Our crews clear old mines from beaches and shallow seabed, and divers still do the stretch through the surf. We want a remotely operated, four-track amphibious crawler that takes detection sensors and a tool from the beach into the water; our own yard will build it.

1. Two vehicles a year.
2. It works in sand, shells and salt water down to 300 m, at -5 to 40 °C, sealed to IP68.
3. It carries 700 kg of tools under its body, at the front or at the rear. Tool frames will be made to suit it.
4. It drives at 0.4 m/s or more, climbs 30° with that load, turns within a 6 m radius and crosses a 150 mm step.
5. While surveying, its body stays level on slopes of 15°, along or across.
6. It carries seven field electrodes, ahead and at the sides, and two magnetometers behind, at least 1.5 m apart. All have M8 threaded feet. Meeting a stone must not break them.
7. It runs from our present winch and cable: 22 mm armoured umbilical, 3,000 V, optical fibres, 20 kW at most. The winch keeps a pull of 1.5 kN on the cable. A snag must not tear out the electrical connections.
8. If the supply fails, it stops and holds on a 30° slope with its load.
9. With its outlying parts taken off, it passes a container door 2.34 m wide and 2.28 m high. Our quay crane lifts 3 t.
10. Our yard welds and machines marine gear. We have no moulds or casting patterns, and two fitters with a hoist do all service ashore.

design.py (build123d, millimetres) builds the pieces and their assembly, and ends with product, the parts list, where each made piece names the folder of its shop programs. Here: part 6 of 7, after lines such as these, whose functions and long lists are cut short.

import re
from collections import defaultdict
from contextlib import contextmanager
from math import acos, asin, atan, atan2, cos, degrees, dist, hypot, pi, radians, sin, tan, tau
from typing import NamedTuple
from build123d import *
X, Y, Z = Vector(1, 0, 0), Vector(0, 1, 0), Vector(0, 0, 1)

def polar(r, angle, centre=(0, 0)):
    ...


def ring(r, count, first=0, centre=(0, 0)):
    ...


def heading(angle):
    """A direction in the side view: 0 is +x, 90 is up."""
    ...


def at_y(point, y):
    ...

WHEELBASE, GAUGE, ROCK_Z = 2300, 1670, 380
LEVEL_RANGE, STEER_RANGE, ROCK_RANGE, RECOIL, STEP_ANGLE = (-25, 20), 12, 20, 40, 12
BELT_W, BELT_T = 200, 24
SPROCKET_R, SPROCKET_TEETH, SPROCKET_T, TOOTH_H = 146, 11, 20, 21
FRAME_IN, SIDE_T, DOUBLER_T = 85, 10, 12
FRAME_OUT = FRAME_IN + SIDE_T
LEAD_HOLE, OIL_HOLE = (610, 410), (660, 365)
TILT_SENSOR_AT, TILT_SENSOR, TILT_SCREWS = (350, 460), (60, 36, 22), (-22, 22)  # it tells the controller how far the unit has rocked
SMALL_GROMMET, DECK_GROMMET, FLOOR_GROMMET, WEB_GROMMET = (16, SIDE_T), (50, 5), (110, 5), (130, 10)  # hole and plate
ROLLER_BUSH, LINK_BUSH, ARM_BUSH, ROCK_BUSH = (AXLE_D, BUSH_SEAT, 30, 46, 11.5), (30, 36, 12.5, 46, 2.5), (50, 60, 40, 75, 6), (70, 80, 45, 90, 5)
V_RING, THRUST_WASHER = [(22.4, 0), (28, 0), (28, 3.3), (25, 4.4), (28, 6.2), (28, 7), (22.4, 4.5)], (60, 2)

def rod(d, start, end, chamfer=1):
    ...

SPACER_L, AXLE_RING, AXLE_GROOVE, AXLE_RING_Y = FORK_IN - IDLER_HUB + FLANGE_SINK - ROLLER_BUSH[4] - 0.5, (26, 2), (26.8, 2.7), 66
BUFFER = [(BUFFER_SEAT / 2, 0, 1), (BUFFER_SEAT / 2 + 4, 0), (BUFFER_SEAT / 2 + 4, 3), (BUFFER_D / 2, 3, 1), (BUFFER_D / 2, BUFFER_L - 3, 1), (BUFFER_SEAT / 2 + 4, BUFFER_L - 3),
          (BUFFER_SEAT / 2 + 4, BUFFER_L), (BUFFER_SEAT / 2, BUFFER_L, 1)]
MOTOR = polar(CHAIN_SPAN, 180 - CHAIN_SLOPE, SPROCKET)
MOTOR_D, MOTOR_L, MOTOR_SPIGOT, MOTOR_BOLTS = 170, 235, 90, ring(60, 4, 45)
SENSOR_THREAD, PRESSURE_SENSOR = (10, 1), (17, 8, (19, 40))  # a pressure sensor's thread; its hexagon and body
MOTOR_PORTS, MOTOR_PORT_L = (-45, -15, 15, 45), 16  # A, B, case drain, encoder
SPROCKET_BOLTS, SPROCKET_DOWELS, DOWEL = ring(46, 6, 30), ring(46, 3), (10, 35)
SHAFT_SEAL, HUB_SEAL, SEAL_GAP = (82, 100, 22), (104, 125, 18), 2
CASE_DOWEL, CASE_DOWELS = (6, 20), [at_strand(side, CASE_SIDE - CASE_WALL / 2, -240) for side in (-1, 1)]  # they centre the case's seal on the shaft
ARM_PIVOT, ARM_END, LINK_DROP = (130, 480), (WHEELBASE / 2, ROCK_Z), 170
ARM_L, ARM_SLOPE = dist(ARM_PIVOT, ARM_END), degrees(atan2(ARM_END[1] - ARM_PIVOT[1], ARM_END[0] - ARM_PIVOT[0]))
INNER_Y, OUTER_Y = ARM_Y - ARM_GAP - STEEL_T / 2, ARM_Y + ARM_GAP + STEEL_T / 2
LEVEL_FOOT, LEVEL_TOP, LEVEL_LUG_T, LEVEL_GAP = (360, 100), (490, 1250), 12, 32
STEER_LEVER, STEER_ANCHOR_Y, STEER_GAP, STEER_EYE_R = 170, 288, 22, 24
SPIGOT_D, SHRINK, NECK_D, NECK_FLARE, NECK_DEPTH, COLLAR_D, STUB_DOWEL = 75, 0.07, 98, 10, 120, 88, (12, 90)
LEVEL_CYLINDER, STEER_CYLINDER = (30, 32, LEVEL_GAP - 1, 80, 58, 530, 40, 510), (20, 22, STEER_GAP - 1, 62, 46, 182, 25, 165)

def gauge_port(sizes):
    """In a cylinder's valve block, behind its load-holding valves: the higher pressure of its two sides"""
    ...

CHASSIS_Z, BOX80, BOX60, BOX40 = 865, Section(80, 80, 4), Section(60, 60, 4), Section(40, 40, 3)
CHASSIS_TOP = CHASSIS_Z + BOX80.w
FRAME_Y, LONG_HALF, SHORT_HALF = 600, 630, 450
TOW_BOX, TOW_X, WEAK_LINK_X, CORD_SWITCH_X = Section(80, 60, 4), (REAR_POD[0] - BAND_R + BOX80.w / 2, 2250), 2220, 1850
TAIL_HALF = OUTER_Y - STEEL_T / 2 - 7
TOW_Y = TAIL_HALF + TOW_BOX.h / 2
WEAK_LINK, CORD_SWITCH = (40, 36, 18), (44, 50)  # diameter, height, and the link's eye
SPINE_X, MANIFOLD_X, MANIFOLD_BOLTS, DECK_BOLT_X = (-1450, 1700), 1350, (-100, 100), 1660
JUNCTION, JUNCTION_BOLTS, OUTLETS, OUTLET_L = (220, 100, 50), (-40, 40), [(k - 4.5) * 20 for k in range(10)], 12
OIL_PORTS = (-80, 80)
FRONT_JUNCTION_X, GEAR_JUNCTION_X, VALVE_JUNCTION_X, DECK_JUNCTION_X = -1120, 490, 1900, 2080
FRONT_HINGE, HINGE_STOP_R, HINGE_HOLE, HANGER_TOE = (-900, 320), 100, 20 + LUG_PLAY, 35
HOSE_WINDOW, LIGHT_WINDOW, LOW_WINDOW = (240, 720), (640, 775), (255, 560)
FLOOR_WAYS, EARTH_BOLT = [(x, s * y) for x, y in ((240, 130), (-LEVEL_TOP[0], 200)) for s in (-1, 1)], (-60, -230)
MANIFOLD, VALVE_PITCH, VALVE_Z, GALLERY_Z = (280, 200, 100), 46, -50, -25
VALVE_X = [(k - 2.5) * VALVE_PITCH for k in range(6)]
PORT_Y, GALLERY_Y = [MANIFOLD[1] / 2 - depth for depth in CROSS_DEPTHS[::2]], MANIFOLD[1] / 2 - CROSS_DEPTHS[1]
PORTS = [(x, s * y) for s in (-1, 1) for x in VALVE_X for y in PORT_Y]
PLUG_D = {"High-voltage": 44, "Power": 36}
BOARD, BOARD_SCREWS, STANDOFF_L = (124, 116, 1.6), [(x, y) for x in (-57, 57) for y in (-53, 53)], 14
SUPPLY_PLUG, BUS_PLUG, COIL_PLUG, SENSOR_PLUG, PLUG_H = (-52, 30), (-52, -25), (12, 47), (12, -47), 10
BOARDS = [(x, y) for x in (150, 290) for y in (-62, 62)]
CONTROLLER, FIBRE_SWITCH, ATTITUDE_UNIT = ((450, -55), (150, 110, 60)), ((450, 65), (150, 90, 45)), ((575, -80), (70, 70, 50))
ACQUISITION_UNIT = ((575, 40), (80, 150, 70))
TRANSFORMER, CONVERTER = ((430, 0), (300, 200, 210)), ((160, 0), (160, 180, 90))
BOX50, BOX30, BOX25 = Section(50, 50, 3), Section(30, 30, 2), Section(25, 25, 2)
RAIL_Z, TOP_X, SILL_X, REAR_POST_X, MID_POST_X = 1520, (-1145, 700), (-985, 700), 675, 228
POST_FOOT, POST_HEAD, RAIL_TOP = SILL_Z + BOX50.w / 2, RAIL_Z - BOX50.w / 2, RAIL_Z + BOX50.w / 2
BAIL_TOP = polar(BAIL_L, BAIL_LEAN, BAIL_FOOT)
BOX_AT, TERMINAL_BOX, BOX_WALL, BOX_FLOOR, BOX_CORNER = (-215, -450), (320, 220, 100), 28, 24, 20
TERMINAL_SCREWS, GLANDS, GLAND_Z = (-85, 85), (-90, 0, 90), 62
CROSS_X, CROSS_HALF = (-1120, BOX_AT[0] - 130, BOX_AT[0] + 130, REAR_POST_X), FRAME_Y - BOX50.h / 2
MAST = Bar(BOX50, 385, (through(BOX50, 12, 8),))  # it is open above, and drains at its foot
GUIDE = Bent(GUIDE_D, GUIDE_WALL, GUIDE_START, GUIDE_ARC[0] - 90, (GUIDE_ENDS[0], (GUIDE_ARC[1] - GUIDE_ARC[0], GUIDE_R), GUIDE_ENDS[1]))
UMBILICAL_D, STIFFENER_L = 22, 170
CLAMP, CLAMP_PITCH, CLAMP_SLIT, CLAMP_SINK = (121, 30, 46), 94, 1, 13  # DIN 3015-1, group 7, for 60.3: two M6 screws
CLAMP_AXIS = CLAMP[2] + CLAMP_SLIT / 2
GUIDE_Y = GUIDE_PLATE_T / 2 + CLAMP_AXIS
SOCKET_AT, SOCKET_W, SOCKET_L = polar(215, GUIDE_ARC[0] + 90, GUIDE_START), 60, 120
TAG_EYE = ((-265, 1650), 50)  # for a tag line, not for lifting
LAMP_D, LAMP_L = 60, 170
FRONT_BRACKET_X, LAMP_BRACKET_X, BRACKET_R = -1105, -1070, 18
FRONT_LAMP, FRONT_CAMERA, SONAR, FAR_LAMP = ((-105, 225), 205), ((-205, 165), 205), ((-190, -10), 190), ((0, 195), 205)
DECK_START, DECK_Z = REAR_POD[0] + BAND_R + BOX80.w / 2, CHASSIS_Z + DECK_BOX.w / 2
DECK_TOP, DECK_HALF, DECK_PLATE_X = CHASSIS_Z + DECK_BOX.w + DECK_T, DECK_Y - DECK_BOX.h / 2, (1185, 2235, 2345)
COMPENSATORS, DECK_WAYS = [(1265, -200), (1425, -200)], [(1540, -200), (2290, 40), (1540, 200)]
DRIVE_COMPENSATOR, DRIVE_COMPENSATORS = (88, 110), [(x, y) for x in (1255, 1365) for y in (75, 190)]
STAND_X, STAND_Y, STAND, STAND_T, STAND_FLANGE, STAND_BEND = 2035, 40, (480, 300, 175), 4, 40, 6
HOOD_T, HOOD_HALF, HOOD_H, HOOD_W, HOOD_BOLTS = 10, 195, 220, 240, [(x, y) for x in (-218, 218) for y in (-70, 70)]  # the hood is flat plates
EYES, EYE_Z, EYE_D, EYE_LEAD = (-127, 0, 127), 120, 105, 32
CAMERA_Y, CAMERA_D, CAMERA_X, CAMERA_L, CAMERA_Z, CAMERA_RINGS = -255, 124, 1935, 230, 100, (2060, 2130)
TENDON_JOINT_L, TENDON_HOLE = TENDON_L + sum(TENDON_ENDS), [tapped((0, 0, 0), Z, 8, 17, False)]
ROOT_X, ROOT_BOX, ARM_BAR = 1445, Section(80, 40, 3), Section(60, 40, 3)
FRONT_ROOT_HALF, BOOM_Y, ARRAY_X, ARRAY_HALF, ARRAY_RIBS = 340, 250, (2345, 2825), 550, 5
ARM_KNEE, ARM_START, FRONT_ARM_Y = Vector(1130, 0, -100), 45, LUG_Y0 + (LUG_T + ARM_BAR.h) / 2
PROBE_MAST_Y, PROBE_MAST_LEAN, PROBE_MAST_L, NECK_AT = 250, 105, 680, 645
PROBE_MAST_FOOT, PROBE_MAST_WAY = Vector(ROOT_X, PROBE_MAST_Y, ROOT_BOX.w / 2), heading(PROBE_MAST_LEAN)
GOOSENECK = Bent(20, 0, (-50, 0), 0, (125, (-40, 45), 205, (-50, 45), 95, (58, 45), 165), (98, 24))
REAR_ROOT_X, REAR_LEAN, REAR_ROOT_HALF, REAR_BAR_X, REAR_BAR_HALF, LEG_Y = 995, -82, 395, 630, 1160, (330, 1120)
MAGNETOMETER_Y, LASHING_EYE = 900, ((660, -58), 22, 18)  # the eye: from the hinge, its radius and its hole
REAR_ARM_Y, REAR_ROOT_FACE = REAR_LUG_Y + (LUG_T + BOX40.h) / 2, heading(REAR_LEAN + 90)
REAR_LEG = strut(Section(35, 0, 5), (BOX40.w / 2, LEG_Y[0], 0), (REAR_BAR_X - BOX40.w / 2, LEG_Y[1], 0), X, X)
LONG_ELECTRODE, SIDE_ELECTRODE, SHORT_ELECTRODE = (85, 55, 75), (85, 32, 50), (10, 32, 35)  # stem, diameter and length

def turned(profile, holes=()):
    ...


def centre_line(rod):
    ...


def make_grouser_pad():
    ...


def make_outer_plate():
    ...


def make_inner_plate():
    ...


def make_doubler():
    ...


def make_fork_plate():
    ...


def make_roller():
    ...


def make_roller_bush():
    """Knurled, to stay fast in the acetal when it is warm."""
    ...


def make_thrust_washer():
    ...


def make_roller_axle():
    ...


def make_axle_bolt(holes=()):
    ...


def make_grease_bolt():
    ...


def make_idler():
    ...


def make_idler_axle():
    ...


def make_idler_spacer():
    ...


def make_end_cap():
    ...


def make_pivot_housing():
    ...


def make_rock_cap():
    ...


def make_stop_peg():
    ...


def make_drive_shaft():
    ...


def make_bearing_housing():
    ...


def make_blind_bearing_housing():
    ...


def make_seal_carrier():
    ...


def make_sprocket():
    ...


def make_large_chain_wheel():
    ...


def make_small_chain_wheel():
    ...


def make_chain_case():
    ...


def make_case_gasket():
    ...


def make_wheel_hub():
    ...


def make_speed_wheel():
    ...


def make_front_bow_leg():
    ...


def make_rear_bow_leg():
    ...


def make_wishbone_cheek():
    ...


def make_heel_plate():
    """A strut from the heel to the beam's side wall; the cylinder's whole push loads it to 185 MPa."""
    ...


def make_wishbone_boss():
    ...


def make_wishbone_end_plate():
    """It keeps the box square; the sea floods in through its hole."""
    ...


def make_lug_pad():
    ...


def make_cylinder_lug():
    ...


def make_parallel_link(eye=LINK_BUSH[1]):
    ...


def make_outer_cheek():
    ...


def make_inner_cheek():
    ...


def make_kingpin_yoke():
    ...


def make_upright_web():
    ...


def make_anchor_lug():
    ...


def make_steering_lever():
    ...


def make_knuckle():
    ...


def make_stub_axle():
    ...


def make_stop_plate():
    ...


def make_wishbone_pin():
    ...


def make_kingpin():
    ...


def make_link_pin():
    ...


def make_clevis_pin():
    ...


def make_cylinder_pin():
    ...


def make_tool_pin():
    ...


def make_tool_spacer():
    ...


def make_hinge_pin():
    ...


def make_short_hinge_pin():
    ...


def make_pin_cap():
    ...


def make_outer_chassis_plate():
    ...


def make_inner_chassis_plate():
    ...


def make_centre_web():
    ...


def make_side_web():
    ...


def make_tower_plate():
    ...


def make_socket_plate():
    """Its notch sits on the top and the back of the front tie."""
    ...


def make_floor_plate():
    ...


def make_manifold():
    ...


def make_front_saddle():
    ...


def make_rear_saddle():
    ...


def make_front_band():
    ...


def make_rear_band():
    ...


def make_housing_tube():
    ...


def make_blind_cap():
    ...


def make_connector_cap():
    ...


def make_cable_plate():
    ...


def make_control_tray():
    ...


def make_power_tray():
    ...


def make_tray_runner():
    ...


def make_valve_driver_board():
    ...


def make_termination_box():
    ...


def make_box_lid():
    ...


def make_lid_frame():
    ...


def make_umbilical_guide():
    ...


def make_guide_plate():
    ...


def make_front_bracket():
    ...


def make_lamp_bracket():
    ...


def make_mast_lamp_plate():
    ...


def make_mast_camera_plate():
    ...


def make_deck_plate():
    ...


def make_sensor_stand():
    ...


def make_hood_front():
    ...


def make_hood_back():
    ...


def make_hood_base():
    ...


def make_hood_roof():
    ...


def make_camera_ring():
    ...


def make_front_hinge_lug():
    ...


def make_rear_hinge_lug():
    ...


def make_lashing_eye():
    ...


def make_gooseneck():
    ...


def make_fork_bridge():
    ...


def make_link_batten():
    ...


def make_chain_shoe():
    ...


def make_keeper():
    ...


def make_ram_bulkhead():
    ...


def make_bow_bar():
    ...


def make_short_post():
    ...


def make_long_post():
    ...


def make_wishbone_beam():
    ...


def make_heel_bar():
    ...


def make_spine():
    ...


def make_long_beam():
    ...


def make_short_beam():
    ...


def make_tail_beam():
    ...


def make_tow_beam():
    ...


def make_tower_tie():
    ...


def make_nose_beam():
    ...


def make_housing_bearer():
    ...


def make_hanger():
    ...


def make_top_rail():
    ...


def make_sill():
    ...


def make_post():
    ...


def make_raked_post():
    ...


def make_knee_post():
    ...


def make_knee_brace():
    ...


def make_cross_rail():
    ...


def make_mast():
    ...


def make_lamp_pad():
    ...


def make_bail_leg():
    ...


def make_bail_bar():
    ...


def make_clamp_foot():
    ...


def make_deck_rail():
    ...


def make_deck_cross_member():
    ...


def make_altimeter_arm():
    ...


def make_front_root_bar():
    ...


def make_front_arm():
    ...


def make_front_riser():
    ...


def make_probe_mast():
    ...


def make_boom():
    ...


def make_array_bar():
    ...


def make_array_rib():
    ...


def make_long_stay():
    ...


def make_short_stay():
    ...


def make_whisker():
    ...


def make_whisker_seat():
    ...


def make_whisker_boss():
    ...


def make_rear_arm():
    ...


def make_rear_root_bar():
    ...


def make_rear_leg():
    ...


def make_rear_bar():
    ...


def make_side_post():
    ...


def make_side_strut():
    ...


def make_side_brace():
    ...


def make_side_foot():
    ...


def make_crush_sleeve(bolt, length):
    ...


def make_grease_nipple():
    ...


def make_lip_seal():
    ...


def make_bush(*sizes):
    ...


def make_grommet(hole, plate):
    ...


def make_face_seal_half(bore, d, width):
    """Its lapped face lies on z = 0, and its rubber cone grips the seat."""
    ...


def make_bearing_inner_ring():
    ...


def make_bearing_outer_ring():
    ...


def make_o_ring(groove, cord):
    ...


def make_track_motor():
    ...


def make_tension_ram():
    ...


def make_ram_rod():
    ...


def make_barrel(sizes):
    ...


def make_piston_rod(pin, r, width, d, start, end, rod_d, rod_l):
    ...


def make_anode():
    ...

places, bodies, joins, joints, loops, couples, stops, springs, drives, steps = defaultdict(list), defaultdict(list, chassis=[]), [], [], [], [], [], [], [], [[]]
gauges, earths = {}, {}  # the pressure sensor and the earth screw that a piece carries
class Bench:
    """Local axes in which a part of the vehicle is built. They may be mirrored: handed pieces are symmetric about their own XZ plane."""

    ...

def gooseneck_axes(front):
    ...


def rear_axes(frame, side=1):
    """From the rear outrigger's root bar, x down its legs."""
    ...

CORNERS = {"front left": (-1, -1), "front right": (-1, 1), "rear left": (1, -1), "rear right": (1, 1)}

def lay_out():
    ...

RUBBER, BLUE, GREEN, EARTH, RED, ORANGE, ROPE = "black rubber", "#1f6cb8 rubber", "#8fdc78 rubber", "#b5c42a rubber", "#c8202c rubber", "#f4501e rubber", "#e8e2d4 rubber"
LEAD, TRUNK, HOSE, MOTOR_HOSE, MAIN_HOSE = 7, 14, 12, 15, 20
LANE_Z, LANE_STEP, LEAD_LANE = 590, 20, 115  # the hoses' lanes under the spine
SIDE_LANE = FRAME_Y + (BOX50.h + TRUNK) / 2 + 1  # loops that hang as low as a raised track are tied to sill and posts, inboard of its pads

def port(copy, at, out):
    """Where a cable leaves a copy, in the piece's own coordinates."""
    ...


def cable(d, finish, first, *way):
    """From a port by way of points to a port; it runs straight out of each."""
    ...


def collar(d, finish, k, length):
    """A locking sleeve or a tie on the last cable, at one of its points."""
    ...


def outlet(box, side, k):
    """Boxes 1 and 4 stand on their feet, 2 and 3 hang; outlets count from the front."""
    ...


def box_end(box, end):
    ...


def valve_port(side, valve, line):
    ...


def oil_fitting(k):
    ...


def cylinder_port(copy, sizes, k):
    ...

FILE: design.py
def gauge(copy):
    return port(gauges[copy], (0, 0, PRESSURE_SENSOR[1] + PRESSURE_SENSOR[2][1]), Z)


def gauge_lead(copy, sizes):
    """A cylinder's pressure sensor plugs into the side of the valve block, and shares the encoder's lead."""
    _, y, z = gauge_port(sizes).at
    cable(5, RUBBER, gauge(copy), port(copy, (24, y + 72, z + 5), X)[:2], port(copy, (45, y + 30, z + 35), X)[:2], port(copy, (15, y - 8, z + 52), X))


def corner_lines(corner, number, end, side):
    """Hoses A and B and a lead for each motor and cylinder, the motor's case drain, the leads of speed and tilt sensor, and the final drive's oil line."""
    frame, lane, arm = Bench("chassis", x=end * X, y=side * Y), Bench("chassis", y=side * Y), Bench(f"{corner} wishbone", x=end * X, y=side * Y)
    arm = arm.on(at=at_y(ARM_PIVOT, 0), x=heading(ARM_SLOPE), z=heading(ARM_SLOPE + 90))
    upright = frame.on(f"{corner} upright", at_y(ARM_END, 0))
    unit = Bench(f"{corner} track frame", (end * WHEELBASE / 2, side * GAUGE / 2, 0), X, -side * Y)

    def along_lane(y, z, way, *stations):
        return [(*lane(x, y, z), way) for x in stations]

    def hose(valve, k, *stations):
        """From the valve pack; one that goes forward keeps its lane under the spine."""
        return [valve_port(side, valve, k), *along_lane(PORT_Y[k], LANE_Z - LANE_STEP * valve, -X, *[MANIFOLD_X + VALVE_X[valve] - 65] * bool(stations), *stations)]

    def drain():
        """From the reservoir, down through the floor."""
        y = 125 + 12.5 * (end + 1)
        return [port("Reservoir-1", (94, side * y, 82), heading(-30)), (*lane(-LEVEL_TOP[0] - 32, y + 55, CHASSIS_TOP), -Z), lane(-LEVEL_TOP[0] - 25, y + 30, 800)]

    def oil():
        """From the drive's own compensator, down through the deck."""
        x, y = polar(11, 90 * number, DECK_WAYS[2])
        out = Vector(*polar(1, side * 60))
        clear = Bench("chassis")(1440 - 20 * side, 110 + 160 * side, DECK_TOP + 70 - 10 * end)
        return [port(f"Drive compensator-{number}", out * DRIVE_COMPENSATOR[0] / 2 + Z * 60, out), clear, (*lane(x, side * y, DECK_TOP), -Z), lane(x, side * y, 800)]

    def motor_port(k):
        return port(f"Track motor-{number}", (MOTOR_PORTS[k], 0, -MOTOR_L - MOTOR_PORT_L), -Z)

    def lead(socket, *stations):
        y = LEAD_LANE + 10 * min(socket, 9 - socket)
        return [outlet(2, side, socket), lane(GEAR_JUNCTION_X + OUTLETS[socket] + end * 25, y, 735), *along_lane(y, 690, end * X, *stations)]

    def over_wishbone(row, column):
        """Front lines pass the window above the pivot, arch past the cylinder with slack for the swing, and are tied along the wishbone."""
        x, z = HOSE_WINDOW[0] + 24 * (column - 1), HOSE_WINDOW[1] + 22 * (row - 1)
        return [(*frame(x, INNER_Y, z), frame.way(X + Y)), (*frame(450, 280 - 17 * column, z + 90), frame.way(X)), frame(660 + 22 * row, 300 - 20 * column, z + 60),
                *((*arm(s, 350 - 20 * column, 62 + 20 * row), arm.way(X)) for s in (720, 830))]

    def rear_loop(reach, k):
        """Rear lines hang in a free loop behind the upright, long enough for its whole drop."""
        return [lane(reach - 270, 110 + 18 * k, 500), lane(reach - 20, 190 + 18 * k, 460), lane(reach, 330 + 18 * k, 600)]

    riser = end * LEVEL_TOP[0] + 200
    level = [hose(int(end < 0), k, *[0] * (end < 0), riser) for k in range(2)] + [lead(3, 0, riser) if end < 0 else lead(6)]
    for k, (d, way) in enumerate(zip((HOSE, HOSE, LEAD), level)):
        cable(d, RUBBER, *way, *((*frame(LEVEL_TOP[0], 172 + 20 * k, z), Z) for z in (820, 885 if d == HOSE else 940)), cylinder_port(f"Levelling cylinder-{number}", LEVEL_CYLINDER, k))
    steer = [hose(2, 0, -15), hose(2, 1, -15), lead(2, -15)] if end < 0 else [hose(4, 0), hose(4, 1), lead(7, 1000) + [lane(1230, 150, 600)]]
    for k, (d, way) in enumerate(zip((HOSE, HOSE, LEAD), steer)):
        y = STEER_ANCHOR_Y + 86 + 14 * k
        way += [*over_wishbone(2, 2 - k), upright(-60, y - 30, 250), upright(70, y - 10, 240)] if end < 0 else [*rear_loop(1720, k), lane(1480, y, 640)]
        cable(d, RUBBER, *way, upright(STEER_LEVER + end * 15, y, 130), cylinder_port(f"Steering cylinder-{number}", STEER_CYLINDER, k))
    low, tilt_socket = LANE_Z - 4 * LANE_STEP, 4 if end < 0 else 5
    if end < 0:
        motor = [hose(3, 0, -15), hose(3, 1, -15), drain() + [lane(-400, 110, 680), lane(-260, 110, 650), lane(-215, 170, 690)], lead(1, -15), lead(0, -15), lead(tilt_socket, -15),
                 oil() + [lane(1500, 125 if side > 0 else 0, 540), *along_lane(PORT_Y[1], low, -X, 1150, -15)]]
    else:
        motor = [hose(5, 0), hose(5, 1), drain() + [lane(-400, 70, 580), *along_lane(PORT_Y[0], low, X, -100, 1100), lane(1450, 20, 470)],
                 *(lead(socket, 1000) + [lane(1330, 50 + 15 * at, 590)] for socket, at in ((8, 8), (9, 9), (tilt_socket, 10))), oil() + [lane(1545, 200 if side > 0 else 0, 600)]]
    for k, (d, way) in enumerate(zip((MOTOR_HOSE, MOTOR_HOSE, HOSE, LEAD, LEAD, LEAD, LEAD), motor)):
        x = MOTOR[0] + (*MOTOR_PORTS, 70, 95, 120)[k]
        slot = (k // 3, 2 - k % 3) if k < 6 else (3, 1)
        way += [*over_wishbone(*slot), arm(950 - 10 * k, 470, 125 + 4 * k)] if end < 0 else [*rear_loop(1870, k), lane(1560 + 20 * k, 510, 650)]
        way.append((*unit(x, 225, MOTOR[1] + 90), -Z) if k < 5 else unit(x, 215, MOTOR[1] + 125))
        if k < len(MOTOR_PORTS):
            cable(d, RUBBER, *way, motor_port(k))
        elif k == 4:
            hole = [(*unit(LEAD_HOLE[0], y, LEAD_HOLE[1]), unit.way(-Y)) for y in (FRAME_OUT + 10, -FRAME_OUT - 30)]
            cable(d, RUBBER, *way, unit(x + 100, 170, MOTOR[1] + 20), unit(LEAD_HOLE[0] - 50, 150, LEAD_HOLE[1]), *hole, unit(650, -168, 425), port(f"Speed sensor-{number}", (-14, 0, 8), -X))
        elif k == 5:
            cable(d, RUBBER, *way, port(f"Tilt sensor-{number}", (0, 0, TILT_SENSOR[2]), Z))
        else:
            hole = [(*unit(OIL_HOLE[0], y, OIL_HOLE[1]), unit.way(-Y)) for y in (FRAME_OUT + 10, FRAME_IN - 5)]
            cable(d, RUBBER, *way, unit(x + 50, 205, 400), unit(x + 140, 190, 290), unit(OIL_HOLE[0] - 50, 150, OIL_HOLE[1]), *hole, unit(695, 56, 372), oil_fitting(3 * number - 1))
    cable(LEAD, RUBBER, oil_fitting(3 * number - 2), unit(620, 68, 270), (*unit(610, 0, 345), unit.way(-Y)), unit(620, -68, 270), oil_fitting(3 * number))
    for copy, sizes in ((f"Levelling cylinder-{number}", LEVEL_CYLINDER), (f"Steering cylinder-{number}", STEER_CYLINDER)):
        gauge_lead(copy, sizes)
    cable(5, RUBBER, gauge(f"Track motor-{number}"), unit(MOTOR[0] + 140, 165, MOTOR[1] - 10), unit(MOTOR[0] + 85, 200, MOTOR[1] - 15), motor_port(3))


def oil_lines(frame):
    def gallery(k):
        return port(f"Gallery fitting-{k}", (0, 0, 38), Z)

    def tank(y):
        return port("Reservoir-1", (108, y, 135), X)

    def oil_port(box, end):
        return port(f"Junction box-{box}", (OIL_PORTS[end > 0], 0, JUNCTION[2] + OUTLET_L), Z)

    (px, py), (tx, ty) = FLOOR_WAYS[:2]
    cable(25, RUBBER, tank(180), frame(-330, 200, 1120), frame(20, 200, 1145), port("Power unit-1", (330, 75, 160), Y))
    cable(MAIN_HOSE, RUBBER, port("Power unit-1", (400, 0, 160), X), frame(290, -90, 1130), frame(260, -260, 1060), frame(130, -290, 1010), port("Oil filter-1", (0, -55, 45), -Y))
    cable(MAIN_HOSE, RUBBER, port("Oil filter-1", (55, 0, 45), X), frame(px, py, 910), frame(px + 20, -90, 740), frame(420, -GALLERY_Y, 650), frame(900, -GALLERY_Y, 700), gallery(1))
    cable(MAIN_HOSE, RUBBER, gallery(2), frame(900, 0, 670), frame(420, 45, 640), frame(tx + 20, 90, 740), frame(tx, ty, 940), frame(130, 245, 1050), frame(-330, 240, 1060), tank(225))
    cable(18, RUBBER, gallery(3), frame(MANIFOLD_X + MANIFOLD[0] / 2 + 38 + GALLERY_Y, 0, CHASSIS_Z - BOX80.w + GALLERY_Z), gallery(4))
    cable(LEAD, RUBBER, gauge("Manifold-1"), frame(1520, -85, 855), frame(1640, -100, 825), frame(1880, -125, 835), outlet(3, -1, 6))
    for k, way in enumerate(([port("Power unit-1", (-300, 30, 250), -X), frame(-700, 60, 1270)], [port("Reservoir-1", (0, 100, 243), Z), frame(-830, 110, 1250)])):
        cable(LEAD, RUBBER, *way, frame(-990, 140 + 20 * k, 1100), frame(-1030 - 20 * k, 130, 930), outlet(1, 1, 9 - k))
    way = DECK_WAYS[0]
    cable(LEAD, RUBBER, port("Large compensator-1", (20, 0, 140), Z), frame(1300, -200, 1250), frame(1395, -200, 1295), frame(1515, -200, 1220), (*frame(way[0] + 8, way[1], DECK_TOP), -Z),
          frame(1620, -190, 830), frame(1900, -150, 790), oil_port(3, 1))
    collar(16, ORANGE, 2, 25)
    cable(LEAD, RUBBER, oil_port(3, -1), frame(1770, 50, 790), *((*frame(x, 60, 825), -X) for x in (1640, 800)), frame(650, 50, 690), oil_port(2, 1))
    cable(LEAD, RUBBER, oil_port(2, -1), frame(350, 30, 690), frame(160, 95, 715), (*frame(-15, 100, 720), -X), frame(-800, 70, 810), frame(-975, 70, 850), frame(-1000, 45, 975), oil_port(1, 1))
    cable(LEAD, RUBBER, port("Large compensator-1", (0, 50, 40), Y), frame(1330, -90, 965), frame(1750, -45, 1000), frame(1950, -15, 1015), oil_port(4, -1))
    cable(LEAD, RUBBER, port("Small compensator-1", (0, 0, 205), Z), frame(1460, -200, 1235), frame(1530, -170, 1100), frame(1600, -120, 950), frame(1890, -90, 935), outlet(4, -1, 0))
    collar(16, ORANGE, 2, 25)
    for k, (x, y) in enumerate(DRIVE_COMPENSATORS):
        cable(5, RUBBER, port(f"Drive compensator-{k + 1}", (0, 0, DRIVE_COMPENSATOR[1]), Z), frame(x + 70, y - 50, 1050), frame(1620, -20 - 6 * k, 935 + 6 * k),
              (*frame(1900, -80 - 6 * k, 950 + 6 * k), X), outlet(4, -1, k + 1))
    cable(LEAD, RUBBER, port("Small compensator-1", (0, -44, 40), -Y), frame(1310, -320, 965), frame(1100, -470, 985), frame(690, -490, 1000), frame(250, -510, 1360), port(f"Port fitting-{len(PORTS) + 1}", (0, 0, 30), Z))


def connector(kind, k, off=(0, 0)):
    return port(f"{kind} connector-{k}", (*off, 50 if kind in ("Signal", "Fibre") else 65), Z)


def angled(kind, k, angle):
    """The front housing's plugs are right-angled: their cables lie along its cap, clear of the steered track"""
    body, at, out = connector(kind, k)
    return body, at - out * 15 + heading(angle) * PLUG_D[kind] / 2, heading(angle)


def earth(of):
    return port(earths[of], (0, 0, 5), Z)


def tail(copy):
    return port(copy, (0, 0, -LAMP_L / 2 - 20), -Z)


def trunks(frame):
    """The umbilical, and the cables between the housings and the junction boxes."""
    def gland(k):
        return port(f"Penetrator-{k}", (0, 0, 55), Z)

    line = centre_line(GUIDE)
    guided = [(*frame(*(line @ t + Y * GUIDE_Y)), line % t) for t in (0, 0.15, 0.35, 0.55, 0.75, 0.9, 1)]
    socket = [(*frame(*at_y(polar(s, GUIDE.angle, SOCKET_AT), GUIDE_Y)), line % 0) for s in (-25, SOCKET_L)]
    # The service loop is tied to the tow beam with ties that tear
    service_loop, stocking = [frame(*at_y(polar(170, 60 - 60 * k, (2030, 1126)), 415 + 10 * k)) for k in range(7)], Vector(2325, 460, 1010)
    cable(UMBILICAL_D, RUBBER, gland(2), frame(-280, -165, 1390), (*frame(-350, -40, 1340), Y), *socket, *guided, port("Bend stiffener-1", (0, 0, STIFFENER_L), Z)[:2] + (line % 1,),
          frame(960, 80, 2160), frame(1305, 220, 1805), (*frame(1840, 400, 1325), heading(-38)), *service_loop, (*frame(*stocking), heading(-30)), (*frame(3095, 600, 590), heading(155)))
    collar(30, ORANGE, -2, 90)
    eye = port("Weak link-1", (0, 0, WEAK_LINK[1] + 2 * WEAK_LINK[2] - 9), -Y)
    cable(8, "stainless steel", eye, (*frame(*(stocking + heading(150) * 45 - Z * 12)), heading(180)))
    cable(3, RED, port("Pull-cord switch-1", (0, 0, CORD_SWITCH[1]), Z), frame(CORD_SWITCH_X + 40, TOW_Y - 50, 1015), frame(WEAK_LINK_X - 60, TOW_Y - 50, 990), (*frame(*(stocking + heading(150) * 45 - Y * 12)), heading(180)))
    cable(LEAD, RUBBER, port("Pull-cord switch-1", (0, -CORD_SWITCH[0] / 2, 20), -Y), *((*frame(x, TAIL_HALF - 6, 930), -X) for x in (1750, 1300)), frame(1200, 330, 950),
          frame(1300, 285, 925), frame(1600, 255, 925), *((*frame(x, 165, 930), X) for x in (1780, 2080)), outlet(4, 1, 8))
    cable(6, EARTH, earth("box wall"), frame(20, -380, 1380), frame(-10, -290, 1050), earth("chassis"))
    cable(18, RUBBER, gland(1), frame(-295, -170, 1450), frame(-215, -60, 1430), port("Power unit-1", (60, -20, 330), Z))
    cable(16, BLUE, gland(3), frame(-150, -215, 1385), frame(-330, -210, 1340), frame(-430, -230, 1420), frame(-560, -250, 1430), frame(-760, -440, 1390), frame(-1000, -400, 1290), frame(-1400, 200, 1260), frame(-1590, 430, 1180),
          angled("High-voltage", 1, 60))
    cable(TRUNK, BLUE, angled("Power", 1, 50), frame(-1570, 440, 1100), frame(-1620, 360, 1240), frame(-1730, -100, 1225), frame(-1500, -265, 1255), frame(-1250, -420, 1230), frame(-1130, -650, 1240), frame(-980, -690, 1270),
          frame(-565, -700, 1290), frame(-395, -640, 1190), frame(-285, -SIDE_LANE, 985), frame(-175, -FRAME_Y - TRUNK, 865), frame(-30, -SIDE_LANE - 5, 1010), frame(145, -660, 1225), frame(345, -690, 1435), frame(720, -690, 1515), frame(930, -660, 1410), connector("Power", 3))
    collar(34, RED, 4, 160)
    cable(TRUNK, BLUE, angled("Power", 2, -60), frame(-1700, 440, 860), frame(-1520, 410, 850), frame(-1400, 150, 880), box_end(1, -1))
    cable(TRUNK, BLUE, box_end(1, 1), frame(-955, -30, 960), frame(-1010, -300, 1180), frame(-880, -540, 1285), frame(-585, -545, 1340), frame(100, -545, 1330), frame(545, -545, 1450), frame(545, -560, 1670), frame(740, -540, 1610),
          frame(950, -470, 1490), frame(1110, -440, 1415), frame(1150, -510, 1395), frame(1060, -570, 1400), connector("Signal", 2))
    cable(TRUNK, BLUE, outlet(1, -1, 9), frame(-1045, -150, 920), frame(-1400, -300, 1110), frame(-1330, -425, 1190), frame(-1130, -520, 1245), frame(-880, -545, 1260), frame(-585, -545, 1315), frame(100, -545, 1305),
          frame(270, -545, 1325), frame(385, -680, 1400), frame(620, -720, 1545), frame(880, -720, 1490), frame(985, -680, 1300), frame(790, -SIDE_LANE, 1135), frame(545, -645, 1230), frame(470, -735, 1430), frame(660, -745, 1520), frame(930, -620, 1390), connector("Signal", 3))
    collar(34, RED, 3, 90)
    cable(10, BLUE, gland(4), frame(400, -520, 1420), frame(475, -660, 1440), frame(460, -650, 1320), frame(575, -SIDE_LANE, 1205), frame(780, -FRAME_Y - TRUNK, 1150), connector("Fibre", 1))
    cable(16, RUBBER, connector("Coil", 1), frame(1020, -570, 1190), frame(1150, -470, 1010), frame(1230, -390, 900), frame(1280, -290, 830), frame(1560, -150, 840), frame(1690, -70, 842), box_end(3, -1))
    cable(TRUNK, RUBBER, connector("Signal", 1), frame(1170, -480, 1220), frame(1175, -300, 1080), frame(1210, -100, 1000), frame(1400, -40, 945), frame(1700, -20, 935), box_end(4, -1))
    cable(TRUNK, RUBBER, connector("Signal", 5), frame(1050, -540, 1150), frame(900, -500, 1030), frame(850, -330, 960), frame(850, -130, 850), frame(780, -20, 750), box_end(2, 1))


def sensor_leads(frame):
    lamps = [connector("Power", 4, p) for p in ring(10, 3)]
    cable(9, GREEN, tail("Lamp-1"), frame(-980, -555, 1885), frame(-790, -555, 1755), frame(-735, -550, 1570), frame(-760, -550, 1400), frame(-640, -720, 1330), frame(-455, -700, 1275), frame(-270, -FRAME_Y, 1095), frame(-105, -FRAME_Y, 1025),
          frame(65, -FRAME_Y, 1135), *(frame(x, -SIDE_LANE, z) for x, z in ((210, 1250), (315, 1180), (290, 1040), (170, 1140))), frame(385, -690, 1290), frame(720, -690, 1270), frame(860, -FRAME_Y, 1140), lamps[0])
    cable(LEAD, GREEN, tail("Lamp-3"), frame(590, -655, 1900), frame(630, -660, 1640), frame(730, -670, 1320), lamps[1])
    collar(22, RED, 1, 50)
    cable(LEAD, RUBBER, tail("Camera-2"), frame(715, -665, 1740), frame(740, -600, 1400), connector("Signal", 4))
    cable(LEAD, BLUE, tail("Lamp-4"), frame(450, -430, 1590), frame(600, -500, 1440), frame(760, -560, 1250), lamps[2])
    for k, (copy, y) in enumerate((("Camera-1", -670), ("Sonar-1", -540))):
        cable(LEAD, BLUE, tail(copy), frame(-1185 + 5 * k, y, 1620 - 140 * k), frame(-1200, y + 20, 1350), frame(-1200, -300, 1050), frame(-1075 - 20 * k, -130, 900), outlet(1, -1, 7 - k))
    cable(LEAD, RUBBER, tail("Lamp-2"), frame(-930, 540, 1700), frame(-1020, 530, 1400), frame(-1070, 300, 1000), outlet(1, 1, 7))

    front = frame.on("front outrigger", at_y(FRONT_HINGE, 0), -X)

    def along_arm(side, k):
        """Outside an arm to the hinge, and up the hanger to the front junction box."""
        wing, lane, y, z = front.on(y=side * Y), frame.on(y=side * Y), FRONT_ARM_Y + ARM_BAR.h / 2 + 6, 10 * k - 15
        tied = [(*wing(x, y, height + z), X) for x, height in ((ROOT_X - 140, -40), (ARM_KNEE.X, ARM_KNEE.Z), (200, -18))]
        return [*tied, wing(50, y + 10, z + 20), lane(FRONT_HINGE[0] - 15 - 10 * k, y + 10, 520), lane(-1050 - 25 * k, 125, 760), outlet(1, side, 3 - k)]

    neck, line = gooseneck_axes(front), centre_line(GOOSENECK)
    cable(LEAD, RUBBER, port("Sound probe-1", (0, 22, 30), Y), *(neck(*(line @ t + Y * way)) for t, way in ((0.75, 25), (0.3, 20))),
          *((*front(*(PROBE_MAST_FOOT + PROBE_MAST_WAY * s + Y * 28)), front.way(-PROBE_MAST_WAY)) for s in (500, 120)), front(ROOT_X - 60, PROBE_MAST_Y - 10, 20), *along_arm(1, 3))
    for copy, side, k in (("Long electrode-1", -1, 0), ("Long electrode-2", 1, 2), ("Long electrode-3", 1, 0), ("Short electrode-1", -1, 1), ("Short electrode-2", 1, 1)):
        wing = front.on(y=side * Y)
        if copy[0] == "S":
            tip = wing.on(f"{'left' if side < 0 else 'right'} whisker")
            way = [port(copy, (-16, 0, 25), -X), tip(1840, 900, -215), tip(1770, 780, -128), tip(1600, 510, -68), wing(1500, 420, -85)]
        else:
            rib = 35 if k else ARRAY_HALF - 50
            way = [port(copy, (0, 20 * (1 if k else -side), LONG_ELECTRODE[0]), -Z), wing(2540, rib, -60), wing(2370, 0.9 * rib, -35), wing(2210, BOOM_Y - 30 * k, -35), wing(1560, BOOM_Y - 30 * k, -40)]
        cable(6, RUBBER, *way, wing(ROOT_X, 200 - 20 * k, -55), *along_arm(side, k))
    for number, side in enumerate((-1, 1), 1):
        lane = frame.on(y=side * Y)
        for k, way in enumerate(([port(f"Depth probe-{number}", (-55, 0, 28), X), lane(110, 480, 660)],
                                 [port(f"Side electrode-{number}", (12, 0, SIDE_ELECTRODE[0]), -Z), lane(15, 1085, 230), (*lane(-8, 1030, 320), lane.way(Z - Y * 1.5)), (*lane(-8, 540, 650), lane.way(Z - Y * 1.5))])):
            cable(6, RUBBER, *way, (*lane(150 + 15 * k, OUTER_Y, 720), lane.way(-Y)), (*lane(HOSE_WINDOW[0] - 15 * k, INNER_Y, 740), lane.way(-Y)), (*lane(20, 150 - 10 * k, 738), -X),
                  (*lane(-400, 135 - 10 * k, 810), -X), lane(-960, 150 - 10 * k, 825), lane(-1090 - 20 * k, 135, 870), outlet(1, side, 5 - k))
        for k in range(6):
            x = MANIFOLD_X + VALVE_X[k]
            cable(LEAD, RUBBER, port(f"Valve-{6 * (side > 0) + k + 1}", (0, 0, 83), Z), lane(x + 50, 270 - 10 * k, 790), lane(1720, 215 - 10 * k, 815), lane(1890 - 20 * k, 170 - 10 * k, 860), outlet(3, side, 5 - k))
        rear, arm = rear_axes(frame, side), lane.on("rear outrigger")
        y = REAR_ARM_Y + BOX40.h / 2 + 6
        can = rear.on(f"magnetometer {number}", (REAR_BAR_X + BOX40.w / 2 + TENDON_JOINT_L, MAGNETOMETER_Y, 0))
        up_leg = [(*rear(*(Vector(REAR_LEG.spot[0]) + REAR_LEG.spot[1] * s - Z * 25)), rear.way(-REAR_LEG.spot[1])) for s in (830, 130)]
        cable(LEAD, RUBBER, (*can(20, 42, 0), can.way(-X)), rear(REAR_BAR_X + 55, MAGNETOMETER_Y + 110, -10), rear(REAR_BAR_X, LEG_Y[1], -30), *up_leg,
              (*arm(2250, y, DECK_Z), -X), (*arm(1600, y, DECK_Z), -X), arm(1470, y - 10, 960),
              lane(1500, 290, 985), *((*lane(x, 105 + 15 * side, 950), X) for x in (1740, 2130)), outlet(4, side, 9))
    cable(LEAD, RUBBER, port("Altimeter-1", (0, 42.5, 35), Y), frame(2190, 75, 590), frame(2250, 90, 740), (*frame(*DECK_WAYS[1], DECK_TOP), Z), frame(2270, 15, 970), box_end(4, 1))
    for k, x in enumerate(EYES):
        cable(LEAD, RUBBER, (*frame(STAND_X + x, STAND_Y + HOOD_W / 2 - HOOD_T, DECK_TOP + STAND[2] + HOOD_T + EYE_Z + EYE_LEAD), Y), frame(STAND_X + x - 60, 230 + 10 * k, 1160), frame(1760, 200 + 10 * k, 1010), frame(1800, 150 - 12 * k, 950), outlet(4, 1, 2 - k))
    cable(LEAD, RUBBER, port("Survey camera-1", (0, 0, CAMERA_L + 25), Z), frame(2290, -200, 1110), frame(2320, -90, 990), frame(2200, -95, 975), outlet(4, -1, 7))

def housing_wiring():
    """Looms in the termination box and on the two trays."""
    def inside(kind, k, off=(0, 0)):
        return port(f"{kind} connector-{k}", (*off, -20), -Z)

    def behind(kind, k, off=(0, 0)):
        body, at, out = inside(kind, k, off)
        return body, at + out * 55, out

    def top(unit, size, x, y):
        return port(f"{unit}-1", (x, y, size[1][2]), Z)

    def over(tray, *at):
        return port(f"{tray} tray-1", at, X)[:2]

    def loom(d, finish, kind, k, off, *way):
        cable(d, finish, inside(kind, k, off), behind(kind, k, off), *way)

    grey = "#8c8f92 rubber"
    for k, x in enumerate(GLANDS, 1):
        cable(10, RED, port(f"Penetrator-{k}", (0, 0, -18), -Z), port("Terminal strip-1", (0.6 * x, -23, GLAND_Z - BOX_FLOOR), -Y))
    cable(4, BLUE, port("Penetrator-4", (0, 0, -18), -Z), port("Terminal strip-1", (65, 0, GLAND_Z - BOX_FLOOR), X))
    cable(4, EARTH, port("Terminal strip-1", (65, -15, 20), X), earth("box floor"))
    loom(4, EARTH, "High-voltage", 1, (8, 0), earth("front cap"))
    loom(4, EARTH, "Power", 1, (7, 0), earth("front cap"))
    loom(4, EARTH, "Power", 2, (7, 0), over("Power", 55, 0, 25), earth("front cap"))
    loom(4, EARTH, "Power", 3, (0, 7), earth("rear cap"))
    for cap, tray in (("front cap", "Power"), ("rear cap", "Control")):
        cable(4, EARTH, earth(cap), over(tray, 42, 42, -10), earth(f"{tray} tray"))
    cable(4, EARTH, earth("front cap"), over("Power", 150, 45, 55), earth("Transformer"))
    cable(4, EARTH, earth("Power tray"), over("Power", 48, 34, -58), earth("Converter"))
    loom(10, RED, "High-voltage", 1, (0, 0), port("Transformer-1", (-TRANSFORMER[1][0] / 2, 0, 150), -X))
    cable(8, RED, port("Transformer-1", (-TRANSFORMER[1][0] / 2, -60, 150), -X), top("Converter", CONVERTER, 30, -60))
    for k, y in ((1, 70), (2, -70)):
        loom(10, RED, "Power", k, (0, 0), port("Converter-1", (-CONVERTER[1][0] / 2, y, 65), -X))
    for k, ((x, y), off) in enumerate(zip(BOARDS, ring(5.5, 4, 45)), 1):
        supply, bus, coils, sensors = (port(f"Valve driver board-{k}", (*at, BOARD[2] + PLUG_H), Z) for at in (SUPPLY_PLUG, BUS_PLUG, COIL_PLUG, SENSOR_PLUG))
        loom(4, RED, "Power", 3, off, over("Control", x - 70, (y + SUPPLY_PLUG[1]) * 0.7, -20 + 4 * k), supply)
        loom(5, RUBBER, "Coil", 1, off, over("Control", x - 40, y * 0.6 + 10, -25 + 4 * k), coils)
        loom(4, grey, "Signal", 5, off, over("Control", x - 30, y + SENSOR_PLUG[1] * 0.7, 10 + 4 * k), sensors)
        cable(4, BLUE, top("Controller", CONTROLLER, -60, 12 * k - 30), over("Control", 340, 12 * k - 80, 0), over("Control", x - 20, y + BUS_PLUG[1], -25), bus)
    loom(3, grey, "Signal", 5, (0, 0), over("Control", 370, -105, 25), top("Controller", CONTROLLER, -20, -35))
    loom(3, grey, "Coil", 1, (0, 0), over("Control", 370, -60, 30), top("Controller", CONTROLLER, -20, -10))
    loom(4, RED, "Power", 3, (0, 0), over("Control", 380, -15, 20), top("Controller", CONTROLLER, -20, 30))
    loom(6, RED, "Power", 4, (0, 0), over("Control", 250, 30, 35), over("Control", 410, -20, 30), top("Controller", CONTROLLER, 10, 30))
    for (kind, k), x in zip((("Fibre", 1), ("Signal", 1), ("Signal", 2), ("Signal", 4)), (-55, -35, -15, 5)):
        loom(5, BLUE, kind, k, (0, 0), over("Control", 400 + x, 55, 35 + x / 2), top("Fibre switch", FIBRE_SWITCH, x, 0))
    for k, off, y in ((1, (6, 0), -20), (3, (0, 0), -45)):
        loom(5, grey, "Signal", k, off, over("Control", 480, y + 30, 55), top("Acquisition unit", ACQUISITION_UNIT, 0, y))
    cable(6, BLUE, top("Controller", CONTROLLER, 45, 30), over("Control", 495, 15, -5), top("Fibre switch", FIBRE_SWITCH, 45, -10))
    cable(5, BLUE, top("Acquisition unit", ACQUISITION_UNIT, 0, 45), over("Control", 535, 85, 5), top("Fibre switch", FIBRE_SWITCH, 45, 20))
    cable(5, grey, top("Controller", CONTROLLER, 55, -10), over("Control", 540, -72, -10), top("Attitude unit", ATTITUDE_UNIT, 0, 0))


def wire_up():
    frame = Bench("chassis")
    for number, (corner, (end, side)) in enumerate(CORNERS.items(), 1):
        corner_lines(corner, number, end, side)
    oil_lines(frame)
    trunks(frame)
    sensor_leads(frame)
    housing_wiring()
    hitch = [(*frame(x, -FRAME_Y - BOX50.h / 2, RAIL_Z), -Y) for x in (-710, -670)]  # a mooring rope hangs from the top rail
    cable(14, ROPE, hitch[0], *(frame(x, y, z) for x, y, z in ((-738, -665, 1430), (-690, -665, 1330), (-690, -690, 1235), (-635, -700, 1180), (-590, -700, 1255), (-650, -680, 1350), (-645, -665, 1440))), hitch[1])
    eye = (*frame(TAG_EYE[0][0] - TAG_EYE[1] / 2 + 6, 0, TAG_EYE[0][1]), -Y)  # and a tag line from the guide plate's eye
    cable(12, ROPE, eye, frame(-340, -45, 1680), frame(-245, -35, 1760), frame(-95, -30, 1715), frame(10, -30, 1595), (*frame(CROSS_X[2] + BOX50.w / 2, -30, RAIL_Z), X))
    stay = Vector(at_y(BAIL_TOP, -FRAME_Y))  # a wire stay runs from the bail to the mast's head
    cable(5, "stainless steel", (*frame(*(stay + heading(-40) * BOX40.w / 2)), heading(-40)), (*frame(REAR_POST_X, -FRAME_Y - BOX50.h / 2 + 2, RAIL_TOP + MAST.length), heading(125)))
    whip = heading(FRONT_CAMERA[1] - 90)  # the tail of a cable tie stands up from the front camera's clamp
    foot = Vector(FRONT_BRACKET_X + FRONT_CAMERA[0][0], -FRAME_Y - CLAMP_AXIS, RAIL_TOP + FRONT_CAMERA[0][1]) + whip * CLAMP[0] / 2
    cable(5, ROPE, (*frame(*foot), whip), (*frame(*(foot + whip * 130)), -whip))


if __name__ == "__main__":
    lay_out()
    wire_up()

    def copies(name, piece):
        return [place * piece for place in places[name]]

    def driven(way):
        return {"roll": way, **{f"{corner} drive": round(degrees(way / (SPROCKET_R + BELT_T / 2))) for corner in CORNERS}}

    def stepping(lifted):
        return {f"{corner} {joint}": STEP_ANGLE * (end == lifted) for corner, (end, _) in CORNERS.items() for joint in ("level", "rock")}

    def in_gallery(end):
        return [MANIFOLD_X + end * (MANIFOLD[0] / 2 + 20), -GALLERY_Y, CHASSIS_Z - BOX80.w + GALLERY_Z]

    assembly = Compound(children=[
        *copies("Spine", make_spine()),  # Spine
        *copies("Steel sleeve 12x80", make_crush_sleeve(12, 80)),  # Steel sleeve 12x80
        *copies("Steel sleeve 8x80", make_crush_sleeve(8, 80)),  # Steel sleeve 8x80
        *copies("Long beam", make_long_beam()),  # Long beam
        *copies("Short beam", make_short_beam()),  # Short beam
        *copies("Steel sleeve 10x80", make_crush_sleeve(10, 80)),  # Steel sleeve 10x80
        *copies("Tail beam", make_tail_beam()),  # Tail beam
        *copies("Centre web", make_centre_web()),  # Centre web
        *copies("Inner chassis plate", make_inner_chassis_plate()),  # Inner chassis plate
        *copies("Side web", make_side_web()),  # Side web
        *copies("Outer chassis plate", make_outer_chassis_plate()),  # Outer chassis plate
        *copies("Keeper", make_keeper()),  # Keeper
        *copies("Tower plate", make_tower_plate()),  # Tower plate
        *copies("Tower tie", make_tower_tie()),  # Tower tie
        *copies("Socket plate", make_socket_plate()),  # Socket plate
        *copies("Floor plate", make_floor_plate()),  # Floor plate
        *copies("Nose beam", make_nose_beam()),  # Nose beam
        *copies("Housing bearer", make_housing_bearer()),  # Housing bearer
        *copies("Steel sleeve 10x40", make_crush_sleeve(10, 40)),  # Steel sleeve 10x40
        *copies("Hanger", make_hanger()),  # Hanger
        *copies("Tow beam", make_tow_beam()),  # Tow beam
        *copies("Tool pin", make_tool_pin()),  # Tool pin
        *copies("Tool spacer", make_tool_spacer()),  # Tool spacer
        *copies("Cylinder pin", make_cylinder_pin()),  # Cylinder pin
        *copies("Wishbone beam", make_wishbone_beam()),  # Wishbone beam
        *copies("Wishbone end plate", make_wishbone_end_plate()),  # Wishbone end plate
        *copies("Wishbone cheek", make_wishbone_cheek()),  # Wishbone cheek
        *copies("Heel plate", make_heel_plate()),  # Heel plate
        *copies("Heel bar", make_heel_bar()),  # Heel bar
        *copies("Wishbone boss", make_wishbone_boss()),  # Wishbone boss
        *copies("Lug pad", make_lug_pad()),  # Lug pad
        *copies("Cylinder lug", make_cylinder_lug()),  # Cylinder lug
        *copies("Wishbone pin", make_wishbone_pin()),  # Wishbone pin
        *copies("Pin cap", make_pin_cap()),  # Pin cap
        *copies("Upright web", make_upright_web()),  # Upright web
        *copies("Outer cheek", make_outer_cheek()),  # Outer cheek
        *copies("Inner cheek", make_inner_cheek()),  # Inner cheek
        *copies("Anchor lug", make_anchor_lug()),  # Anchor lug
        *copies("Kingpin yoke", make_kingpin_yoke()),  # Kingpin yoke
        *copies("Parallel link", make_parallel_link()),  # Parallel link
        *copies("Link batten", make_link_batten()),  # Link batten
        *copies("Link pin", make_link_pin()),  # Link pin
        *copies("Knuckle", make_knuckle()),  # Knuckle
        *copies("Stub axle", make_stub_axle()),  # Stub axle
        *copies("Stop plate", make_stop_plate()),  # Stop plate
        *copies("Steering lever", make_steering_lever()),  # Steering lever
        *copies("Kingpin", make_kingpin()),  # Kingpin
        *copies("Clevis pin", make_clevis_pin()),  # Clevis pin
        *copies("Inner plate", make_inner_plate()),  # Inner plate
        *copies("Pivot housing", make_pivot_housing()),  # Pivot housing
        *copies("Ram bulkhead", make_ram_bulkhead()),  # Ram bulkhead
        *copies("Fork bridge", make_fork_bridge()),  # Fork bridge
        *copies("Fork plate", make_fork_plate()),  # Fork plate
        *copies("Idler axle", make_idler_axle()),  # Idler axle
        *copies("Idler spacer", make_idler_spacer()),  # Idler spacer
        *copies("Thrust washer", make_thrust_washer()),  # Thrust washer
        *copies("Idler", make_idler()),  # Idler
        *copies("Roller bush", make_roller_bush()),  # Roller bush
        *copies("Drive shaft", make_drive_shaft()),  # Drive shaft
        *copies("Sprocket", make_sprocket()),  # Sprocket
        *copies("Bearing housing", make_bearing_housing()),  # Bearing housing
        *copies("Blind bearing housing", make_blind_bearing_housing()),  # Blind bearing housing
        *copies("Seal carrier", make_seal_carrier()),  # Seal carrier
        *copies("Doubler", make_doubler()),  # Doubler
        *copies("End cap", make_end_cap()),  # End cap
        *copies("Roller axle", make_roller_axle()),  # Roller axle
        *copies("Axle bolt", make_axle_bolt()),  # Axle bolt
        *copies("Grease bolt", make_grease_bolt()),  # Grease bolt
        *copies("Roller", make_roller()),  # Roller
        *copies("Outer plate", make_outer_plate()),  # Outer plate
        *copies("Stop peg", make_stop_peg()),  # Stop peg
        *copies("Large chain wheel", make_large_chain_wheel()),  # Large chain wheel
        *copies("Small chain wheel", make_small_chain_wheel()),  # Small chain wheel
        *copies("Wheel hub", make_wheel_hub()),  # Wheel hub
        *copies("Chain case", make_chain_case()),  # Chain case
        *copies("Case gasket", make_case_gasket()),  # Case gasket
        *copies("Chain shoe", make_chain_shoe()),  # Chain shoe
        *copies("Speed wheel", make_speed_wheel()),  # Speed wheel
        *copies("Grouser pad", make_grouser_pad()),  # Grouser pad
        *copies("Short post", make_short_post()),  # Short post
        *copies("Front bow leg", make_front_bow_leg()),  # Front bow leg
        *copies("Bow bar", make_bow_bar()),  # Bow bar
        *copies("Rock cap", make_rock_cap()),  # Rock cap
        *copies("Long post", make_long_post()),  # Long post
        *copies("Rear bow leg", make_rear_bow_leg()),  # Rear bow leg
        *copies("Manifold", make_manifold()),  # Manifold
        *copies("Deck plate", make_deck_plate()),  # Deck plate
        *copies("Deck cross member", make_deck_cross_member()),  # Deck cross member
        *copies("Aluminium sleeve 12x40", make_crush_sleeve(12, 40)),  # Aluminium sleeve 12x40
        *copies("Aluminium sleeve 12x60", make_crush_sleeve(12, 60)),  # Aluminium sleeve 12x60
        *copies("Deck rail", make_deck_rail()),  # Deck rail
        *copies("Altimeter arm", make_altimeter_arm()),  # Altimeter arm
        *copies("Camera ring", make_camera_ring()),  # Camera ring
        *copies("Hood base", make_hood_base()),  # Hood base
        *copies("Hood front", make_hood_front()),  # Hood front
        *copies("Hood back", make_hood_back()),  # Hood back
        *copies("Hood roof", make_hood_roof()),  # Hood roof
        *copies("Sensor stand", make_sensor_stand()),  # Sensor stand
        *copies("Front saddle", make_front_saddle()),  # Front saddle
        *copies("Housing tube", make_housing_tube()),  # Housing tube
        *copies("Blind cap", make_blind_cap()),  # Blind cap
        *copies("Connector cap", make_connector_cap()),  # Connector cap
        *copies("Power tray", make_power_tray()),  # Power tray
        *copies("Tray runner", make_tray_runner()),  # Tray runner
        *copies("Cable plate", make_cable_plate()),  # Cable plate
        *copies("Front band", make_front_band()),  # Front band
        *copies("Rear saddle", make_rear_saddle()),  # Rear saddle
        *copies("Control tray", make_control_tray()),  # Control tray
        *copies("Valve driver board", make_valve_driver_board()),  # Valve driver board
        *copies("Rear band", make_rear_band()),  # Rear band
        *copies("Side post", make_side_post()),  # Side post
        *copies("Aluminium sleeve 10x30", make_crush_sleeve(10, 30)),  # Aluminium sleeve 10x30
        *copies("Side strut", make_side_strut()),  # Side strut
        *copies("Side brace", make_side_brace()),  # Side brace
        *copies("Side foot", make_side_foot()),  # Side foot
        *copies("Aluminium sleeve 8x30", make_crush_sleeve(8, 30)),  # Aluminium sleeve 8x30
        *copies("Cross rail", make_cross_rail()),  # Cross rail
        *copies("Aluminium sleeve 8x50", make_crush_sleeve(8, 50)),  # Aluminium sleeve 8x50
        *copies("Top rail", make_top_rail()),  # Top rail
        *copies("Aluminium sleeve 12x50", make_crush_sleeve(12, 50)),  # Aluminium sleeve 12x50
        *copies("Post", make_post()),  # Post
        *copies("Raked post", make_raked_post()),  # Raked post
        *copies("Knee post", make_knee_post()),  # Knee post
        *copies("Knee brace", make_knee_brace()),  # Knee brace
        *copies("Sill", make_sill()),  # Sill
        *copies("Guide plate", make_guide_plate()),  # Guide plate
        *copies("Mast", make_mast()),  # Mast
        *copies("Mast lamp plate", make_mast_lamp_plate()),  # Mast lamp plate
        *copies("Mast camera plate", make_mast_camera_plate()),  # Mast camera plate
        *copies("Front bracket", make_front_bracket()),  # Front bracket
        *copies("Lamp pad", make_lamp_pad()),  # Lamp pad
        *copies("Lamp bracket", make_lamp_bracket()),  # Lamp bracket
        *copies("Termination box", make_termination_box()),  # Termination box
        *copies("Box lid", make_box_lid()),  # Box lid
        *copies("Lid frame", make_lid_frame()),  # Lid frame
        *copies("Bail bar", make_bail_bar()),  # Bail bar
        *copies("Bail leg", make_bail_leg()),  # Bail leg
        *copies("Clamp foot", make_clamp_foot()),  # Clamp foot
        *copies("Umbilical guide", make_umbilical_guide()),  # Umbilical guide
        *copies("Front root bar", make_front_root_bar()),  # Front root bar
        *copies("Front hinge lug", make_front_hinge_lug()),  # Front hinge lug
        *copies("Front arm", make_front_arm()),  # Front arm
        *copies("Front riser", make_front_riser()),  # Front riser
        *copies("Probe mast", make_probe_mast()),  # Probe mast
        *copies("Aluminium sleeve 20x40", make_crush_sleeve(20, 40)),  # Aluminium sleeve 20x40
        *copies("Boom", make_boom()),  # Boom
        *copies("Array bar", make_array_bar()),  # Array bar
        *copies("Long stay", make_long_stay()),  # Long stay
        *copies("Short stay", make_short_stay()),  # Short stay
        *copies("Array rib", make_array_rib()),  # Array rib
        *copies("Whisker", make_whisker()),  # Whisker
        *copies("Whisker seat", make_whisker_seat()),  # Whisker seat
        *copies("Whisker boss", make_whisker_boss()),  # Whisker boss
        *copies("Aluminium sleeve 8x25", make_crush_sleeve(8, 25)),  # Aluminium sleeve 8x25
        *copies("Hinge pin", make_hinge_pin()),  # Hinge pin
        *copies("Short hinge pin", make_short_hinge_pin()),  # Short hinge pin
        *copies("Rear arm", make_rear_arm()),  # Rear arm
        *copies("Rear root bar", make_rear_root_bar()),  # Rear root bar
        *copies("Rear hinge lug", make_rear_hinge_lug()),  # Rear hinge lug
        *copies("Lashing eye", make_lashing_eye()),  # Lashing eye
        *copies("Rear leg", make_rear_leg()),  # Rear leg
        *copies("Rear bar", make_rear_bar()),  # Rear bar
        *copies("Aluminium sleeve 8x40", make_crush_sleeve(8, 40)),  # Aluminium sleeve 8x40
        *copies("Gooseneck", make_gooseneck()),  # Gooseneck
        *copies("Floor grommet", make_grommet(*FLOOR_GROMMET)),  # Floor grommet
        *copies("Web grommet", make_grommet(*WEB_GROMMET)),  # Web grommet
        *copies("Levelling cylinder", make_barrel(LEVEL_CYLINDER)),  # Levelling cylinder
        *copies("Levelling rod", make_piston_rod(*LEVEL_CYLINDER)),  # Levelling rod
        *copies("Wishbone bush", make_bush(*ARM_BUSH)),  # Wishbone bush
        *copies("Link bush", make_bush(*LINK_BUSH)),  # Link bush
        *copies("Steering cylinder", make_barrel(STEER_CYLINDER)),  # Steering cylinder
        *copies("Steering rod", make_piston_rod(*STEER_CYLINDER)),  # Steering rod
        *copies("Lead grommet", make_grommet(*SMALL_GROMMET)),  # Lead grommet
        *copies("Anode", make_anode()),  # Anode
        *copies("Rocking bush", make_bush(*ROCK_BUSH)),  # Rocking bush
        *copies("Tension ram", make_tension_ram()),  # Tension ram
        *copies("Ram rod", make_ram_rod()),  # Ram rod
        *copies("V-ring", turned(V_RING)),  # V-ring
        *copies("Lip seal", make_lip_seal()),  # Lip seal
        *copies("Axle O-ring", make_o_ring(AXLE_GROOVE[0], AXLE_RING[1])),  # Axle O-ring
        *copies("Grease nipple", make_grease_nipple()),  # Grease nipple
        *copies("Dowel", turned(rod(DOWEL[0], 0, DOWEL[1]))),  # Dowel
        *copies("Case dowel", turned(rod(CASE_DOWEL[0], 0, CASE_DOWEL[1], 0.6))),  # Case dowel
        *copies("Stub dowel", turned(rod(STUB_DOWEL[0], 0, STUB_DOWEL[1], 1.2))),  # Stub dowel
        *copies("Bearing outer ring", make_bearing_outer_ring()),  # Bearing outer ring
        *copies("Bearing inner ring", make_bearing_inner_ring()),  # Bearing inner ring
        *copies("Shaft face seal half", make_face_seal_half(*SHAFT_SEAL)),  # Shaft face seal half
        *copies("Hub face seal half", make_face_seal_half(*HUB_SEAL)),  # Hub face seal half
        *copies("Stop buffer", turned(BUFFER)),  # Stop buffer
        *copies("Track motor", make_track_motor()),  # Track motor
